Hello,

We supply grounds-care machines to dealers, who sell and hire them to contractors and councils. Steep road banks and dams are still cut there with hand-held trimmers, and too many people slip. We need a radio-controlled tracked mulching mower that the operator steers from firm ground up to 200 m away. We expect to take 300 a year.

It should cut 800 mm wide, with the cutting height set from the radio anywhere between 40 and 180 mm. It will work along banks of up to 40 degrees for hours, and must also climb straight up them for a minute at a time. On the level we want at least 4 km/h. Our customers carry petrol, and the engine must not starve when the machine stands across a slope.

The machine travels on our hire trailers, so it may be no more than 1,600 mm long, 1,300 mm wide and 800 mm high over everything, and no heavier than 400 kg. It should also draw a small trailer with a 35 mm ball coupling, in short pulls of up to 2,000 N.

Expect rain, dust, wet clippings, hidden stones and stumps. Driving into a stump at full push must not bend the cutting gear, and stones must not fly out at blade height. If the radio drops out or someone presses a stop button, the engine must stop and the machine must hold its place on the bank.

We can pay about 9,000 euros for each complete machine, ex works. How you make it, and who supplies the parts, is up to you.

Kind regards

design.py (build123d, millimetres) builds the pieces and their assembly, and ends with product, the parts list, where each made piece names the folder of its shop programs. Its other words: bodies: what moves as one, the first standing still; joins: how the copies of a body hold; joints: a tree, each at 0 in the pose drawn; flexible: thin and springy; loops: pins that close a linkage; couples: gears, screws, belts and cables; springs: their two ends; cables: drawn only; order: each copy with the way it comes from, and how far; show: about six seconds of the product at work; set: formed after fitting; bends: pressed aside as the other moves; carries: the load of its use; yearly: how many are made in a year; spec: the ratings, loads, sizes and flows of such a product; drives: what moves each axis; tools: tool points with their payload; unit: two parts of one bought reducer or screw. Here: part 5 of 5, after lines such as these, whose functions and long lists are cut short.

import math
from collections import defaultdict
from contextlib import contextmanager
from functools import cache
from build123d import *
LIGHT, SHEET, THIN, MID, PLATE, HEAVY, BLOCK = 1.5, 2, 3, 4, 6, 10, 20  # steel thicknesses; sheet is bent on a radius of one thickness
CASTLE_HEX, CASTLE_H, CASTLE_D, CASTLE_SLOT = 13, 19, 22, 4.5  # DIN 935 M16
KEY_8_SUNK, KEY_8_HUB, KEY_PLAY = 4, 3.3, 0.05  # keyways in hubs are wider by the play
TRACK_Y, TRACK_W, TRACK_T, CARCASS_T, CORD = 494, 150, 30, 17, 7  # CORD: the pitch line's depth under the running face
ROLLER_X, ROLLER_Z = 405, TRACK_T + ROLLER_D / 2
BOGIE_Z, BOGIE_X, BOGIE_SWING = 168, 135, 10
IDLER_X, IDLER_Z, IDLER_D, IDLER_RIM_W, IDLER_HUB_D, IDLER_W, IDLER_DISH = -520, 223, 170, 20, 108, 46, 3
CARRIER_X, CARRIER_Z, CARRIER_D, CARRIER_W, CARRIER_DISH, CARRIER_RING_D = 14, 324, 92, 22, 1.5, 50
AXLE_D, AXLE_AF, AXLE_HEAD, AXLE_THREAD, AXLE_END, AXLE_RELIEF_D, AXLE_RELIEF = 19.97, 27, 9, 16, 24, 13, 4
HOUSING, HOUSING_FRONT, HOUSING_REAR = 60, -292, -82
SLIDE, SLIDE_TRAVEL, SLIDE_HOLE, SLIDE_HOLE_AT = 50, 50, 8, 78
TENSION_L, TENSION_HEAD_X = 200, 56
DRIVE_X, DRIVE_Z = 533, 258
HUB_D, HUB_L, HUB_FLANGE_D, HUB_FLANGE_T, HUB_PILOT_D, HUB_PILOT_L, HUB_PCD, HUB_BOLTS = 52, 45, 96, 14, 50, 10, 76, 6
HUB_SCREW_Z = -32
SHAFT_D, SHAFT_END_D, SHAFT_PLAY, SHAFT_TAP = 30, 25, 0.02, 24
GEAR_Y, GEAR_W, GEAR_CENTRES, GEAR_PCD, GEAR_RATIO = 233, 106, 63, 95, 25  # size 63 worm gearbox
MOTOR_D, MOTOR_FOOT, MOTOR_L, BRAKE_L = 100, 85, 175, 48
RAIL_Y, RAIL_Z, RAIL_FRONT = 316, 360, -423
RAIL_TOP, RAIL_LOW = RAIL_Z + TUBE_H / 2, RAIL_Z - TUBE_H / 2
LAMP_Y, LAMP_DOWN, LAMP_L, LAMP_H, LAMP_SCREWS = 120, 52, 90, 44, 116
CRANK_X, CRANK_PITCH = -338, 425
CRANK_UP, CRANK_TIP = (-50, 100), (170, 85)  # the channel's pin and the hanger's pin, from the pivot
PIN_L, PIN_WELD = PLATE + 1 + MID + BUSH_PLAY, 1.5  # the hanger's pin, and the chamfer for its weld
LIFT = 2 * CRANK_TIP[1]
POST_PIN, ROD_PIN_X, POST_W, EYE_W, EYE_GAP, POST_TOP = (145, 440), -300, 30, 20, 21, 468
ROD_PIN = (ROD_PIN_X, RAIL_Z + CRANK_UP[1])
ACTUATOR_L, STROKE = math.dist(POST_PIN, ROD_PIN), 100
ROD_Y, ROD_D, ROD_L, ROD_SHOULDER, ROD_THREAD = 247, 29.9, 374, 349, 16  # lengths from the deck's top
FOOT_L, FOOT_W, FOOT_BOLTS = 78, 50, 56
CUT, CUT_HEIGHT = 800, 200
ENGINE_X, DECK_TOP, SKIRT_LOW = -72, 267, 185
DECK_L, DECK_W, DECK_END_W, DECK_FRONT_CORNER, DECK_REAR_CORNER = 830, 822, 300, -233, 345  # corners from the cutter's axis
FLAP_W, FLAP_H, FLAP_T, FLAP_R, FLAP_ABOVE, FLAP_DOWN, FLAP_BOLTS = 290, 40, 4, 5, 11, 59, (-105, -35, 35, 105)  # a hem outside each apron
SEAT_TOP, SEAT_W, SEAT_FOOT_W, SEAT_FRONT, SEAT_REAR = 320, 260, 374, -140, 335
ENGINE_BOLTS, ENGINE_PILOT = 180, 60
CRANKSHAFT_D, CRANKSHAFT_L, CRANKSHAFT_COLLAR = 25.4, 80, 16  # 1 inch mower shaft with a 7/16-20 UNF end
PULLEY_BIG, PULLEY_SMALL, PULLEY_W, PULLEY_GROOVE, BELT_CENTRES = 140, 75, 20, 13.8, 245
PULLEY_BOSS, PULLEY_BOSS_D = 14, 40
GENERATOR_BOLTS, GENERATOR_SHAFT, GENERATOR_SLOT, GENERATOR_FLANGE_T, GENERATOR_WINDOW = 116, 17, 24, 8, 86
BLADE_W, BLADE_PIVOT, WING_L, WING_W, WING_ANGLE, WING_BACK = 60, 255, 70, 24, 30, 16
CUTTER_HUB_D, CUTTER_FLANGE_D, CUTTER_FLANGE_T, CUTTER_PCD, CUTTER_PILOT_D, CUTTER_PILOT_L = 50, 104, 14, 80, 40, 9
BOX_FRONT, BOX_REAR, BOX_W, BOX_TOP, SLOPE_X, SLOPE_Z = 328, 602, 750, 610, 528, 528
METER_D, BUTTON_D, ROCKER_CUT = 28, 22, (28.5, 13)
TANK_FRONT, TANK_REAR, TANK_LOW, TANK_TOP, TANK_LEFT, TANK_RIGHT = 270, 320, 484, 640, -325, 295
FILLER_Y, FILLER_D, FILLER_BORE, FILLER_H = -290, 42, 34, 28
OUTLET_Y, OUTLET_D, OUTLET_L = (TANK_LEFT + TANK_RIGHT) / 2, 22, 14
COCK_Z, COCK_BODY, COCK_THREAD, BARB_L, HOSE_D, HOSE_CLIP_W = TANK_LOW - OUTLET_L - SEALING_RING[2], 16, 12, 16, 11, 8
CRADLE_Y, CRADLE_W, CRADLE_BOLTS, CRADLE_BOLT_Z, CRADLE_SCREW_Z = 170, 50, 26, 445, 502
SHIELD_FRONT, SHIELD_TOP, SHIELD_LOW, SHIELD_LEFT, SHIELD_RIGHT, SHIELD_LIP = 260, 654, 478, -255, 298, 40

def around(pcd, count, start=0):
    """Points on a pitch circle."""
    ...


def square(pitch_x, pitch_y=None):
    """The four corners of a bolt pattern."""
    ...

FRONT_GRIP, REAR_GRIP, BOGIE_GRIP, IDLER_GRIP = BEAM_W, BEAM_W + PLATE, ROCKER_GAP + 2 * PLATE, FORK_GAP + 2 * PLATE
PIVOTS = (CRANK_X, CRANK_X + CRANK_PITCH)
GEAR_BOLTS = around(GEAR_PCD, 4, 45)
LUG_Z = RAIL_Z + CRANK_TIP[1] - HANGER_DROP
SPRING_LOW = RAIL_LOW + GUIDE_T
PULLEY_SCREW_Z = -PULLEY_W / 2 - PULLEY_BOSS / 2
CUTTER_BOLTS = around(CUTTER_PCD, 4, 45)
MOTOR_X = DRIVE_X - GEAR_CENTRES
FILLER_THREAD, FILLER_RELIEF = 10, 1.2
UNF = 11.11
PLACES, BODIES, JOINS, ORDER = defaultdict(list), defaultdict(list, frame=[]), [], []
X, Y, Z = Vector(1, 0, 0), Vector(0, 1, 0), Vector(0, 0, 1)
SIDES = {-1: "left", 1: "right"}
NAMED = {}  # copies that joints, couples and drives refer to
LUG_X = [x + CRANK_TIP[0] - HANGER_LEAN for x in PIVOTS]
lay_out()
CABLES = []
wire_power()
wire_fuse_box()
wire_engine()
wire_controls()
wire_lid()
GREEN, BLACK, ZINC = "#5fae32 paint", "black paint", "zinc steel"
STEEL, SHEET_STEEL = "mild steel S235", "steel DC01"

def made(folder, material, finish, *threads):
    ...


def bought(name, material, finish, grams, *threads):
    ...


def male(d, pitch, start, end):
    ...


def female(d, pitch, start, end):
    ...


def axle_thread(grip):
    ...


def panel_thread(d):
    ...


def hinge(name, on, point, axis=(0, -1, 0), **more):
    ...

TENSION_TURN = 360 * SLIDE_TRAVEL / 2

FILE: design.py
def side_joints(s):
    side, y, rail = SIDES[s], s * TRACK_Y, s * RAIL_Y
    along = (Vector(ROD_PIN[0], 0, ROD_PIN[1]) - Vector(POST_PIN[0], 0, POST_PIN[1])).normalized()
    return [
        hinge(f"{side} sprocket", "frame", (DRIVE_X, y, DRIVE_Z)),
        hinge(f"{side} motor", "frame", (MOTOR_X, s * GEAR_Y, DRIVE_Z + MOTOR_FOOT), Z),
        hinge(f"{side} front roller", "frame", (-ROLLER_X, y, ROLLER_Z)),
        hinge(f"{side} rear roller", "frame", (ROLLER_X, y, ROLLER_Z)),
        hinge(f"{side} bogie", "frame", (0, y, BOGIE_Z), range=[-BOGIE_SWING, BOGIE_SWING], holds_by="load"),  # until an axle's spacer meets the beam
        hinge(f"{side} first bogie roller", f"{side} bogie", (-BOGIE_X, y, ROLLER_Z)),
        hinge(f"{side} second bogie roller", f"{side} bogie", (BOGIE_X, y, ROLLER_Z)),
        hinge(f"{side} carrier", "frame", (CARRIER_X, y, CARRIER_Z)),
        {"name": f"{side} tension screw", "type": "screw", "on": "frame", "moves": f"{side} tension screw", "at": [TENSION_HEAD_X, y, IDLER_Z], "axis": [1, 0, 0],
         "pitch": 2, "range": [0, TENSION_TURN]},
        {"name": f"{side} fork", "type": "slide", "on": "frame", "moves": f"{side} fork", "at": [HOUSING_FRONT, y, IDLER_Z], "axis": [1, 0, 0], "range": [0, SLIDE_TRAVEL],
         "after": {f"{side} tension screw": TENSION_TURN}, "holds_by": [NAMED[side, "cap"], NAMED[f"{side} tension screw"]]},
        hinge(f"{side} idler", f"{side} fork", (IDLER_X, y, IDLER_Z)),
        *[hinge(f"{side} {end} crank", "frame", (x, rail, RAIL_Z)) for x, end in zip(PIVOTS, ("front", "rear"))],
        *[hinge(f"{side} {end} hanger", f"{side} {end} crank", (x + CRANK_TIP[0], rail, RAIL_Z + CRANK_TIP[1])) for x, end in zip(PIVOTS, ("front", "rear"))],
        hinge(f"{side} channel", f"{side} rear crank", (PIVOTS[1] + CRANK_UP[0], rail, RAIL_Z + CRANK_UP[1])),
        hinge(f"{side} actuator", "frame", (POST_PIN[0], rail, POST_PIN[1])),
        {"name": f"{side} actuator rod", "type": "slide", "on": f"{side} actuator", "moves": f"{side} actuator rod", "at": [ROD_PIN[0], rail, ROD_PIN[1]], "axis": list(along),
         **({"range": [-STROKE, 0]} if s < 0 else {})},
    ]


def side_loops(s):
    side, rail = SIDES[s], s * RAIL_Y
    pin = lambda a, b, x, z: {"between": [a, b], "at": [x, rail, z], "axis": [0, 1, 0]}
    return [pin(f"{side} channel", f"{side} front crank", CRANK_X + CRANK_UP[0], RAIL_Z + CRANK_UP[1]), pin(f"{side} actuator rod", f"{side} channel", *ROD_PIN),
            *[pin(f"{side} {end} hanger", "deck", x, LUG_Z) for x, end in zip(LUG_X, ("front", "rear"))]]


WHEELS = ("front roller", "rear roller", "first bogie roller", "second bogie roller", "carrier", "idler")
ENGINE = "single-cylinder four-stroke petrol engine 608 cc, 15.4 kW, vertical shaft 25.4 mm, with governor, fuel pump, 12 V fuel shut-off solenoid and electric start"
GEARMOTOR = "brushless motor 24 V 1200 W 3000 rpm with Hall sensors, 8 N m spring brake and worm gearbox 25:1"
ACTUATOR = "electric linear actuator 24 V, 2500 N, 6 mm/s, stroke 100, with limit switches and Hall pulse output"
GENERATOR = "generator 28 V 2500 W, flange mounted"

product = {
    "name": "Tracked radio-controlled hybrid slope mower, 800 mm cut",
    "yearly": 300,
    "pieces": {
        "Left beam": made("left_beam", STEEL, GREEN),
        "Right beam": made("right_beam", STEEL, GREEN),
        "Beam wall": made("beam_wall", STEEL, GREEN),
        "Rail": made("rail", STEEL, GREEN),
        "Rail sleeve": made("rail_sleeve", STEEL, GREEN),
        "Pivot tube": made("pivot_tube", STEEL, GREEN),
        "Corner tube": made("corner_tube", STEEL, GREEN),
        "Front tube": made("front_tube", STEEL, GREEN),
        "Rear tube": made("rear_tube", STEEL, GREEN),
        "Cross tube": made("cross_tube", STEEL, GREEN),
        "Post": made("post", STEEL, GREEN),
        "Front leg": made("front_leg", STEEL, GREEN),
        "Leg plate": made("leg_plate", STEEL, GREEN),
        "Gusset": made("gusset", STEEL, GREEN),
        "Gearbox plate": made("gearbox_plate", STEEL, GREEN),
        "Rear plate": made("rear_plate", STEEL, GREEN),
        "Hitch tongue": made("hitch_tongue", STEEL, GREEN),
        "Hitch gusset": made("hitch_gusset", STEEL, GREEN),
        "Guide tab": made("guide_tab", STEEL, GREEN),
        "Actuator post": made("actuator_post", STEEL, GREEN),
        "Post cap": made("post_cap", STEEL, GREEN),
        "Bumper lug": made("bumper_lug", STEEL, GREEN),
        "Slide housing": made("slide_housing", STEEL, GREEN),
        "Pedestal": made("pedestal", STEEL, GREEN),
        "Carrier cheek": made("carrier_cheek", STEEL, GREEN),
        "Outer plate": made("outer_plate", STEEL, GREEN),
        "Bumper": made("bumper", STEEL, GREEN),
        "Bumper arm": made("bumper_arm", STEEL, GREEN),
        "Left channel": made("left_channel", STEEL, GREEN),
        "Right channel": made("right_channel", STEEL, GREEN),
        "Rod lug": made("rod_lug", STEEL, GREEN),
        "Screw plate": made("screw_plate", STEEL, GREEN, female(16, 2, (0, 0, 0), (0, 0, BLOCK))),
        "Hanger pin": made("hanger_pin", STEEL, GREEN, female(10, 1.5, (0, 0, 0), (0, 0, PIN_L))),
        "Front guard": made("front_guard", SHEET_STEEL, GREEN),
        "Box tub": made("box_tub", SHEET_STEEL, GREEN),
        "Left wall": made("left_wall", SHEET_STEEL, GREEN),
        "Right wall": made("right_wall", SHEET_STEEL, GREEN),
        "Lid": made("lid", SHEET_STEEL, GREEN),
        "Switch fin": made("switch_fin", SHEET_STEEL, GREEN),
        "Battery tray": made("battery_tray", SHEET_STEEL, GREEN),
        "Slide tube": made("slide_tube", STEEL, BLACK),
        "Slide cap": made("slide_cap", STEEL, BLACK),
        "Fork cheek": made("fork_cheek", STEEL, BLACK),
        "Fork back": made("fork_back", STEEL, BLACK),
        "Hanger": made("hanger", STEEL, BLACK),
        "Deck top": made("deck_top", STEEL, BLACK),
        "Skirt": made("skirt", STEEL, BLACK),
        "Deck lug": made("deck_lug", STEEL, BLACK),
        "Engine seat": made("engine_seat", STEEL, BLACK),
        "Tank top": made("tank_top", SHEET_STEEL, BLACK),
        "Tank bottom": made("tank_bottom", SHEET_STEEL, BLACK),
        "Tank end": made("tank_end", SHEET_STEEL, BLACK),
        "Tank baffle": made("tank_baffle", SHEET_STEEL, "bright steel"),
        "Heat shield": made("heat_shield", SHEET_STEEL, BLACK),
        "Shield end": made("shield_end", SHEET_STEEL, BLACK),
        "Tank cradle": made("tank_cradle", STEEL, BLACK, female(4, 0.7, (SHIELD_FRONT + LIGHT, 0, CRADLE_SCREW_Z), (SHIELD_FRONT + LIGHT + MID, 0, CRADLE_SCREW_Z))),
        "Tank leg": made("tank_leg", STEEL, BLACK),
        "Tank stay": made("tank_stay", STEEL, BLACK, female(6, 1, (0, 0, 0), (0, 0, BOX_FRONT - TANK_REAR))),
        "Filler neck": made("filler_neck", STEEL, BLACK, male(FILLER_D, 1.5, (0, 0, FILLER_H - FILLER_THREAD), (0, 0, FILLER_H))),
        "Outlet boss": made("outlet_boss", STEEL, BLACK, female(10, 1.5, (0, 0, 0), (0, 0, OUTLET_L))),
        "Crank": made("crank", STEEL, GREEN, female(10, 1.5, (*CRANK_UP, 0), (*CRANK_UP, PLATE))),
        "Rocker": made("rocker", STEEL, "#3c414b paint"),
        "Road roller": made("road_roller", "steel C45", BLACK),
        "Idler": made("idler", "steel C45", BLACK),
        "Carrier roller": made("carrier_roller", "steel C45", ZINC),
        "Hub spacer": made("hub_spacer", STEEL, ZINC),
        "Short spacer": made("short_spacer", STEEL, ZINC),
        "Long spacer": made("long_spacer", STEEL, ZINC),
        "Crush tube": made("crush_tube", STEEL, GREEN),
        "Flap strip": made("flap_strip", STEEL, ZINC),
        "Battery strap": made("battery_strap", STEEL, BLACK),
        "Rod foot": made("rod_foot", STEEL, ZINC),
        "Carrier spacer": made("carrier_spacer", "free-cutting steel 11SMnPb30", ZINC),
        "Crank sleeve": made("crank_sleeve", "free-cutting steel 11SMnPb30", ZINC),
        "Hanger sleeve": made("hanger_sleeve", "free-cutting steel 11SMnPb30", ZINC),
        "End washer": made("end_washer", STEEL, ZINC),
        "Cutter washer": made("cutter_washer", "wear steel 450 HB", ZINC),
        "Rod washer": made("rod_washer", STEEL, ZINC),
        "Front axle": made("front_axle", "steel C45", ZINC, axle_thread(FRONT_GRIP)),
        "Rear axle": made("rear_axle", "steel C45", ZINC, axle_thread(REAR_GRIP)),
        "Bogie axle": made("bogie_axle", "steel C45", ZINC, axle_thread(BOGIE_GRIP)),
        "Idler axle": made("idler_axle", "steel C45", "blackened steel", axle_thread(IDLER_GRIP)),
        "Bogie bush": made("bogie_bush", "phosphor bronze", "bronze"),
        "Pin bush": made("pin_bush", "phosphor bronze", "bronze"),
        "Blade bush": made("blade_bush", "alloy steel 42CrMo4", "blackened steel"),
        "Sprocket": made("sprocket", "wear steel 450 HB", BLACK),
        "Sprocket hub": made("sprocket_hub", "steel C45", "blackened steel", *[female(8, 1.25, (x, y, 0), (x, y, -HUB_FLANGE_T)) for x, y in around(HUB_PCD, HUB_BOLTS)],
                             female(6, 1, (HUB_D / 2, 0, HUB_SCREW_Z), (SHAFT_D / 2 + KEY_8_HUB, 0, HUB_SCREW_Z))),
        "Drive shaft": made("drive_shaft", "steel C45", "blackened steel", female(10, 1.5, (0, 0, 0), (0, 0, SHAFT_TAP))),
        "Rod pad": made("rod_pad", "structural steel S355", BLACK, *[female(8, 1.25, (s * FOOT_BOLTS / 2, 0, 0), (s * FOOT_BOLTS / 2, 0, BLOCK)) for s in SIDES]),
        "Guide rod": made("guide_rod", "alloy steel 42CrMo4", ZINC, male(ROD_THREAD, 2, (0, 0, ROD_SHOULDER + AXLE_RELIEF), (0, 0, ROD_L))),
        "Guide plate": made("guide_plate", "acetal (POM)", "black plastic"),
        "Lift spring": made("lift_spring", "spring steel", ZINC),
        "Flap": made("flap", "rubber", "black rubber"),
        "Motor seal": made("motor_seal", "rubber EPDM", "black rubber"),
        "Engine pulley": made("engine_pulley", "steel C45", "blackened steel"),
        "Generator pulley": made("generator_pulley", "steel C45", "blackened steel", female(6, 1, (-PULLEY_BOSS_D / 2, 0, PULLEY_SCREW_Z), (-GENERATOR_SHAFT / 2, 0, PULLEY_SCREW_Z))),
        "Cutter hub": made("cutter_hub", "steel C45", "blackened steel", *[female(10, 1.5, (x, y, 0), (x, y, CUTTER_FLANGE_T)) for x, y in CUTTER_BOLTS]),
        "Blade bar": made("blade_bar", "structural steel S355", BLACK),
        "Blade": made("blade", "alloy steel 42CrMo4", "blackened steel"),
        "Data plate": made("data_plate", "aluminium 5052-H32", "dark grey paint"),
        "Control board": made("control_board", "FR4", "green plastic"),
        "Track": bought("rubber track 150 x 67 x 42 with steel cores and cords", "rubber", "black rubber", 20000),
        "Gearbox case": bought(GEARMOTOR, "aluminium", "dark grey paint", 3900, *[female(8, 1.25, (x, s * GEAR_W / 2, z), (x, s * (GEAR_W / 2 - 18), z)) for x, z in GEAR_BOLTS for s in SIDES]),
        "Worm wheel": bought(GEARMOTOR, "bronze on cast iron", "bronze", 1900),
        "Motor stator": bought(GEARMOTOR, "aluminium, electrical steel and copper", BLACK, 4300),
        "Motor rotor": bought(GEARMOTOR, "steel and magnets", "bright steel", 2100),
        "Motor brake": bought(GEARMOTOR, "steel", BLACK, 1600),
        "Actuator case": bought(ACTUATOR, "aluminium", BLACK, 1100),
        "Actuator motor": bought(ACTUATOR, "steel", BLACK, 750),
        "Actuator rod": bought(ACTUATOR, "stainless steel", "chrome", 550),
        "Engine block": bought(ENGINE, "aluminium and cast iron", "aluminium", 21000, *[female(10, 1.5, (x, y, 0), (x, y, 26)) for x, y in square(ENGINE_BOLTS)]),
        "Crankshaft": bought(ENGINE, "steel and cast iron", "bright steel", 12500, female(UNF, 1.27, (0, 0, -CRANKSHAFT_L), (0, 0, 40 - CRANKSHAFT_L))),
        "Engine shroud": bought(ENGINE, "PP", "black plastic", 1500),
        "Shroud screw": bought(ENGINE, "steel", ZINC, 7),
        "Fan screen": bought(ENGINE, "PP", "black plastic", 150),
        "Air filter": bought(ENGINE, "PP", "black plastic", 1200),
        "Fuel solenoid": bought(ENGINE, "steel and copper", ZINC, 90),
        "Engine fittings": bought(ENGINE, "steel", BLACK, 600),
        "Throttle linkage": bought(ENGINE, "steel", ZINC, 120),
        "Choke knob": bought(ENGINE, "PP", "red plastic", 15),
        "Oil cap": bought(ENGINE, "PA6", "#e8b53a plastic", 30),
        "Fuel filter": bought(ENGINE, "PA6", "white plastic", 20),
        "Muffler": bought(ENGINE, "steel", BLACK, 2500),
        "Starter motor": bought(ENGINE, "steel and copper", BLACK, 2000),
        "Oil filter": bought(ENGINE, "steel", BLACK, 250),
        "Generator case": bought(GENERATOR, "aluminium, electrical steel and copper", BLACK, 5200),
        "Generator rotor": bought(GENERATOR, "steel and magnets", "bright steel", 3000),
        "Terminal boot": bought(GENERATOR, "PVC", "red plastic", 20),
        "Belt": {**bought("cogged V-belt XPA 832, 12.7 x 10", "rubber", "black rubber", 95), "flexible": True},
        "Starter relay": bought("starter relay 12 V 150 A", "steel and bakelite", "brass", 220),
        "Bearing unit housing": bought("flanged bearing unit UCF206, shaft 30, bolts 83 apart", "cast iron", "dark grey paint", 790),
        "Bearing unit outer ring": bought("flanged bearing unit UCF206, shaft 30, bolts 83 apart", "bearing steel 100Cr6 with rubber seals", "bright steel", 170),
        "Bearing unit inner ring": bought("flanged bearing unit UCF206, shaft 30, bolts 83 apart", "bearing steel 100Cr6", "bright steel", 140),
        "Wheel bearing outer ring": bought("sealed ball bearing 6204-2RS, 20 x 47 x 14", "bearing steel 100Cr6", "bright steel", 72),
        "Wheel bearing inner ring": bought("sealed ball bearing 6204-2RS, 20 x 47 x 14", "bearing steel 100Cr6", "bright steel", 34),
        "Carrier bearing outer ring": bought("sealed ball bearing 6000-2RS, 10 x 26 x 8", "bearing steel 100Cr6", "bright steel", 13),
        "Carrier bearing inner ring": bought("sealed ball bearing 6000-2RS, 10 x 26 x 8", "bearing steel 100Cr6", "bright steel", 6),
        "Plain bush": bought("flanged plain bush 20 x 23 x 16.5, flange 30, plastic", "filled pa6 with solid lubricant", "dark grey plastic", 3),
        "Key 8x7x40": bought("parallel key DIN6885 A 8 x 7 x 40, steel C45", "steel C45", "bright steel", 17),
        "Key 5x5x20": bought("parallel key DIN6885 A 5 x 5 x 20, steel C45", "steel C45", "bright steel", 4),
        "Key 6.35x50": bought("square parallel key 6.35 x 6.35 x 50, steel C45", "steel C45", "bright steel", 15),
        "Cutter bolt": bought("hexagon bolt 7/16-20 UNF x 2 3/4 inch, grade 8", "steel", ZINC, 65, male(UNF, 1.27, (0, 0, 0), (0, 0, -70))),
        "Clevis pin": bought("clevis pin 10 x 40 with groove for an E-clip, zinc-plated", "free-cutting steel", ZINC, 28),
        "E-clip": {"bought": "DIN6799 8"},
        "Split pin": {**bought("opened split pin ISO1234 4 x 32, zinc-plated steel", "mild steel", ZINC, 3.5), "set": True},
        "Circlip 30": bought("shaft circlip DIN 471 30 x 1.5, groove 28.6 x 1.6", "spring steel", "blackened steel", 3.2),
        "Battery": bought("sealed lead-acid battery 12 V 20 Ah, 181 x 77 x 167", "lead in ABS", "black plastic", 6200),
        "Battery link": bought("battery link, tinned copper 20 x 3, with push-on cover", "copper and soft PVC", "black rubber", 32),
        "Pole boot": bought("insulating boot for a battery pole and cable to 35 mm2", "soft PVC", "black rubber", 4),
        "Motor driver": bought("brushless motor driver 24 V, 60 A, 130 A peak, with brake output", "aluminium", "aluminium", 900),
        "Contactor": bought("sealed main contactor 24 V coil, 300 A", "PA6 and copper", "black plastic", 450),
        "Main fuse": bought("bolted fuse 32 V 250 A in a covered holder", "PC and copper", "dark grey plastic", 90),
        "Starter fuse": bought("bolted fuse 32 V 125 A in a covered holder", "PC and copper", "dark grey plastic", 90),
        "Charge fuse": bought("bolted fuse 32 V 125 A in a covered holder", "PC and copper", "dark grey plastic", 90),
        "Earth bar": bought("bus bar 300 A with four M8 studs and cover", "PC and copper", "black plastic", 160),
        "Equaliser": bought("battery equaliser for 2 x 12 V, 5 A, with fused leads", "aluminium", "aluminium", 140),
        "Fuse box": bought("blade fuse box 32 V, four separate ways with 10, 20, 15 and 20 A fuses", "PA6 and brass", "black plastic", 70),
        "Battery pad": bought("self-adhesive EPDM foam tape 30 x 6", "foam", "black rubber", 9),
        "Lid gasket": bought("self-adhesive EPDM foam tape 9 x 4", "foam", "black rubber", 2),
        "Cushion": bought("self-adhesive NBR foam pad 40 x 36 x 18", "foam", "black rubber", 4),
        "Charge regulator": bought("rectifier and charge regulator 28 V 100 A, compensated for the batteries' temperature", "aluminium", "aluminium", 600),
        "Receiver": bought("radio receiver 2.4 GHz, 5 V, 8 channels, with fail-safe and lead-out aerial", "ABS", "black plastic", 20),
        "Fan frame": bought("axial fan 80 x 80 x 25, 24 V, 117 m3/h, IP55", "pbt, glass-filled", "black plastic", 44),
        "Fan rotor": bought("axial fan 80 x 80 x 25, 24 V, 117 m3/h, IP55", "pbt, glass-filled", "dark grey plastic", 30),
        "Fan grille": bought("filter guard for an 80 mm fan", "ABS", "black plastic", 15),
        "Filter mat": bought("filter guard for an 80 mm fan", "open-cell foam", "dark grey rubber", 1),
        "Charging socket": bought("flanged charging socket 30 V 20 A with cap", "PA6", "black plastic", 25),
        "Meter": bought("round panel voltmeter 8 to 30 V", "ABS", "black plastic", 20, panel_thread(METER_D)),
        "Rocker housing": bought("two-pole rocker switch 32 x 17, 24 V 16 A", "PA6", "black plastic", 8),
        "Rocker key": bought("two-pole rocker switch 32 x 17, 24 V 16 A", "PC", "red plastic", 2),
        "Start button": bought("push button 22 mm, momentary, 24 V 5 A", "PA6", "chrome", 45, panel_thread(BUTTON_D)),
        "Start button cap": bought("push button 22 mm, momentary, 24 V 5 A", "PA6", "#7fd0a0 plastic", 8),
        "Light button": bought("push button 22 mm, latching, 24 V 5 A", "PA6", "black plastic", 45, panel_thread(BUTTON_D)),
        "Light button cap": bought("push button 22 mm, latching, 24 V 5 A", "PA6", "white plastic", 8),
        "Isolator": bought("battery isolator switch 24 V 300 A with key", "PA6 and copper", "black plastic", 160, male(BUTTON_D, 1.5, (0, 0, 0), (0, 0, 12))),
        "Isolator key": bought("battery isolator switch 24 V 300 A with key", "PA6", "red plastic", 8),
        "Stop button": bought("emergency stop button 22 mm, 36 mm head, twist release, 2 NC", "PA6", "yellow plastic", 45, panel_thread(BUTTON_D)),
        "Stop button head": bought("emergency stop button 22 mm, 36 mm head, twist release, 2 NC", "PA6", "red plastic", 8),
        "Panel nut M16": bought("panel nut M16 x 1.5, nylon", "PA6", "black plastic", 3, female(16, 1.5, (0, 0, 0), (0, 0, 5))),
        "Panel nut M25": bought("panel nut M25 x 1.5, nylon", "PA6", "black plastic", 3, female(25, 1.5, (0, 0, 0), (0, 0, 5))),
        "Panel nut M22": bought("panel nut M22 x 1.5, nylon", "PA6", "black plastic", 3, female(22, 1.5, (0, 0, 0), (0, 0, 5))),
        "Panel nut M28": bought("panel nut M28 x 1.5, nylon", "PA6", "black plastic", 3, female(28, 1.5, (0, 0, 0), (0, 0, 5))),
        "Gland M16": bought("cable gland M16 x 1.5, nylon, with multi-hole seal", "PA6", "black plastic", 8, male(16, 1.5, (0, 0, 0), (0, 0, -9))),
        "Gland M25": bought("cable gland M25 x 1.5, nylon, with multi-hole seal", "PA6", "black plastic", 16, male(25, 1.5, (0, 0, 0), (0, 0, -9))),
        "Beacon base": bought("LED warning beacon 24 V 5 W", "ABS", "black plastic", 160),
        "Beacon lens": bought("LED warning beacon 24 V 5 W", "PC", "#f0301a plastic", 60),
        "Lamp body": bought("LED work lamp 24 V 9 W", "aluminium", "grey paint", 190, *[female(4, 0.7, (s * LAMP_SCREWS / 2, 0, -SHEET), (s * LAMP_SCREWS / 2, 0, -SHEET - 10)) for s in SIDES]),
        "Lamp lens": bought("LED work lamp 24 V 9 W", "PC", "clear", 15),
        "Tow ball": bought("tow ball 35 mm with M16 shank", "steel", "chrome", 380, male(16, 2, (0, 0, -8), (0, 0, -36))),
        "Fuel cap": bought("locking fuel cap M42 x 1.5, vented through a roll-over valve, with key", "zinc", "#4f9ad0 paint", 130, female(FILLER_D, 1.5, (0, 0, 0), (0, 0, -FILLER_THREAD))),
        "Fuel key": bought("locking fuel cap M42 x 1.5, vented through a roll-over valve, with key", "brass and PP", "black plastic", 12),
        "Fuel cock": bought("fuel cock M10 with lever and 7 mm hose barb", "brass", "brass", 40, male(10, 1.5, (0, 0, 0), (0, 0, -COCK_THREAD))),
        "Check valve": bought("weld-in ball check valve for tank baffles, 16 mm, without spring", "stainless steel 304", "bright steel", 22),
        "Sealing ring": bought("flat sealing ring DIN 7603 10 x 14 x 1, copper, for M10", "copper, annealed", "copper", 0.64),
        "Hose clip": bought("spring hose clip for 11 mm fuel hose", "spring steel", ZINC, 2),
        "Clinch nut M6": {"bought": "CLINCH M6"},
        "Stud M5x12": {"bought": "STUD M5x12"},
        "Stud M6x20": {"bought": "STUD M6x20"},
        "Standoff M3x16": {"bought": "STANDOFF M3x16"},
        "Bolt M6x10": {"bought": "ISO4017 M6x10"},
        "Bolt M6x12": {"bought": "ISO4017 M6x12"},
        "Bolt M6x30": {"bought": "ISO4017 M6x30"},
        "Bolt M6x60": {"bought": "ISO4017 M6x60"},
        "Bolt M8x20": {"bought": "ISO4017 M8x20"},
        "Bolt M8x25": {"bought": "ISO4017 M8x25"},
        "Bolt M8x30": {"bought": "ISO4017 M8x30"},
        "Bolt M8x65": {"bought": "ISO4017 M8x65"},
        "Bolt M10x25": {"bought": "ISO4017 M10x25"},
        "Bolt M10x30": {"bought": "ISO4017 M10x30"},
        "Bolt M10x35": {"bought": "ISO4017 M10x35"},
        "Bolt M10x50": {"bought": "ISO4017 M10x50"},
        "Bolt M10x90": {"bought": "ISO4017 M10x90"},
        "Bolt M10x100": {"bought": "ISO4017 M10x100"},
        "Bolt M16x140": {"bought": "ISO4017 M16x140"},
        "Bolt M16x200": {"bought": "ISO4017 M16x200"},
        "Lock nut M3": {"bought": "ISO10511 M3"},
        "Lock nut M4": {"bought": "ISO10511 M4"},
        "Lock nut M5": {"bought": "ISO7040 M5"},
        "Lock nut M6": {"bought": "ISO7040 M6"},
        "Lock nut M8": {"bought": "ISO7040 M8"},
        "Lock nut M10": {"bought": "ISO7040 M10"},
        "Lock nut M12": {"bought": "ISO7040 M12"},
        "Lock nut M16": {"bought": "ISO7040 M16"},
        "Nut M16": {"bought": "ISO4032 M16"},
        "Castle nut M16": bought("castle nut DIN 935 M16, zinc-plated", "steel", ZINC, 39, female(16, 2, (0, 0, 0), (0, 0, CASTLE_HEX))),
        "Screw M3x10": {"bought": "ISO7380 M3x10", "finish": ZINC},
        "Screw M4x6": {"bought": "ISO7380 M4x6", "finish": ZINC},
        "Screw M4x10": {"bought": "ISO7380 M4x10", "finish": ZINC},
        "Screw M4x16": {"bought": "ISO7380 M4x16", "finish": ZINC},
        "Screw M4x40": {"bought": "ISO7380 M4x40", "finish": ZINC},
        "Screw M10x12": {"bought": "ISO7380 M10x12", "finish": ZINC},
        "Screw M10x20": {"bought": "ISO7380 M10x20", "finish": ZINC},
        "Sunk screw M12x40": {"bought": "ISO10642 M12x40"},
        "Set screw M6x8": {"bought": "ISO4026 M6x8"},
        "Set screw M6x10": {"bought": "ISO4026 M6x10"},
        "Thin nut M10": {"bought": "ISO4035 M10"},
        "Washer M6": {"bought": "ISO7089 M6"},
        "Washer M8": {"bought": "ISO7089 M8"},
        "Washer M10": {"bought": "ISO7089 M10"},
        "Washer M16": {"bought": "ISO7089 M16"},
    },
    "bodies": BODIES,
    "joins": JOINS,
    "joints": [
        *side_joints(-1), *side_joints(1),
        {"name": "deck", "type": "slide", "on": "frame", "moves": "deck", "at": [ENGINE_X, ROD_Y, RAIL_LOW], "axis": [0, 0, 1]},
        hinge("cutter", "deck", (ENGINE_X, 0, SEAT_TOP), -Z),
        hinge("generator", "deck", (ENGINE_X + BELT_CENTRES, 0, SEAT_TOP), -Z),
        hinge("first blade", "cutter", (ENGINE_X + BLADE_PIVOT, 0, CUT_HEIGHT), Z, slack=True),
        hinge("second blade", "cutter", (ENGINE_X - BLADE_PIVOT, 0, CUT_HEIGHT), Z, slack=True),
    ],
    "loops": side_loops(-1) + side_loops(1),
    "couples": [
        *[{"follows": f"{side} motor", "drive": f"{side} sprocket", "ratio": GEAR_RATIO, "between": [NAMED[side, "rotor"], NAMED[side, "wheel"]], "unit": True} for side in SIDES.values()],
        *[{"follows": f"{side} {w}", "drive": f"{side} sprocket", "between": [NAMED[f"{side} {w}"], NAMED[f"{side} sprocket"]], "belt": NAMED[side, "track"]}
          for side in SIDES.values() for w in WHEELS],
        {"follows": "generator", "drive": "cutter", "between": ["Generator pulley-1", "Engine pulley-1"], "belt": "Belt-1"},
    ],
    "bends": [[NAMED[side, "track"], NAMED[f"{side} {w}"]] for side in SIDES.values() for w in ("first bogie roller", "second bogie roller")],
    "springs": [{"copy": NAMED[side, "spring"], "from": ["frame", [ENGINE_X, s * ROD_Y, SPRING_LOW]], "to": ["deck", [ENGINE_X, s * ROD_Y, DECK_TOP + ROD_SHOULDER]]} for s, side in SIDES.items()],
    "drives": [
        # 3.8 N m x 25 x 0.78 at 60 A, and 160 N m at 130 A. 5 km/h is 3,100 rpm at the motor, on 28 V. Banks are mown along the contour; straight up
        # 45 degrees asks 140 N m, for a minute at a time. With the deck up it rears at 47 degrees, so the drivers ramp at 0.25 m/s2
        *[{"joint": f"{side} sprocket", "by": [NAMED[side, "stator"], NAMED[side, "rotor"]], "rated": 74, "peak": 160, "speed": 745, "brake": True} for side in SIDES.values()],
        # Their "brake" is a screw that locks itself
        *[{"joint": f"{side} actuator rod", "by": NAMED[f"{side} actuator"], "rated": 2500, "peak": 3000, "speed": 6, "brake": True} for side in SIDES.values()],
        {"joint": "cutter", "by": NAMED["engine"], "rated": 40, "peak": 43, "speed": 13800},  # governed to 2,300 rpm: 96 m/s at the tips, 4,300 rpm at the generator
    ],

    "tools": [{"on": "Blade-1", "at": [ENGINE_X + CUT / 2, 0, CUT_HEIGHT], "payload_kg": 0}],
    # Supply: the generator charges two 12 V 20 Ah batteries in series, 28 V and 90 A at most: three 16 mm2 phases, the regulator, a 125 A fuse, the 24 V pole.
    #   So it always has the batteries as its load, and feeds nothing once the isolator is open. The equaliser keeps the two batteries level.
    #   24 V power, 35 mm2: pole, 250 A fuse, 300 A isolator, 300 A contactor; 16 mm2 on to each driver, and back by the earth bar. Each driver gives
    #     its motor 60 A (130 A peak) by three 16 mm2 phases, reads its Hall sensors and lifts its spring brake by two more cables.
    #   Fuse box: 15 A for the control supply (behind the isolator), 20 A for each charging socket with its side of the equaliser, 10 A for the board's 12 V.
    #   24 V control, by the rocker switch, a 10 A fuse and a surge diode on the board: two lift actuators (K1, K2 and their common K3, 2.5 A each),
    #     lamps (K6, 0.8 A), contactor coil (K7, 0.4 A), fans, beacon and the 24 V meter (0.7 A).
    #   12 V from the first battery: 125 A fuse, starter relay in the box and starter, 120 A; the lead to the deck is live only while it cranks.
    #     By the board: that relay's coil (K4, 3 A), the fuel solenoid (K5, 0.4 A) and, through the rocker switch's second pole, the 12 V meter.
    #   5 V, 0.5 A, from the board's converter: processor, receiver, the actuators' Hall sensors, start and light buttons, and the pulses to the drivers.
    #   Stop: the button's closed contact feeds all relay coils. Opened, with the radio lost or with the isolator or rocker switch off, the contactor drops,
    #     the brakes close, the lift stands, and K5 earths the ignition and lets the fuel solenoid shut. It also shuts if the engine's lead breaks.
    "cables": CABLES,
    "order": ORDER,
    "show": [{"light": True, "move": {"left actuator rod": -90, "cutter": 720}, "seconds": 1.8},
             {"move": {"left sprocket": 540, "right sprocket": 540, "cutter": 2160}, "seconds": 2, "steady": True},
             {"move": {"left sprocket": 360, "right sprocket": 720, "cutter": 2880}, "seconds": 1, "steady": True},
             {"move": {"left actuator rod": 0, "cutter": 3240}, "seconds": 1.5}],
    "carries": [{"on": ["Tow ball-1"], "newtons": 3000, "way": [1, 0, 0]}],  # what the tracks pull at their peak torque
    "spec": {"size": [1300, 1100, 720], "grams": 335000, "volts": 24,
             "loads": [{"on": "Deck top-1", "newtons": 2700, "way": [1, 0, 0], "at": [ENGINE_X - DECK_L / 2, 0, DECK_TOP - FLAP_DOWN]}],  # a stump, until the tracks slip
             "work": [{"drive": "left actuator rod", "by": "motor", "out": "deck", "travel": LIFT, "newtons": 200, "rated": 2500}]},
}
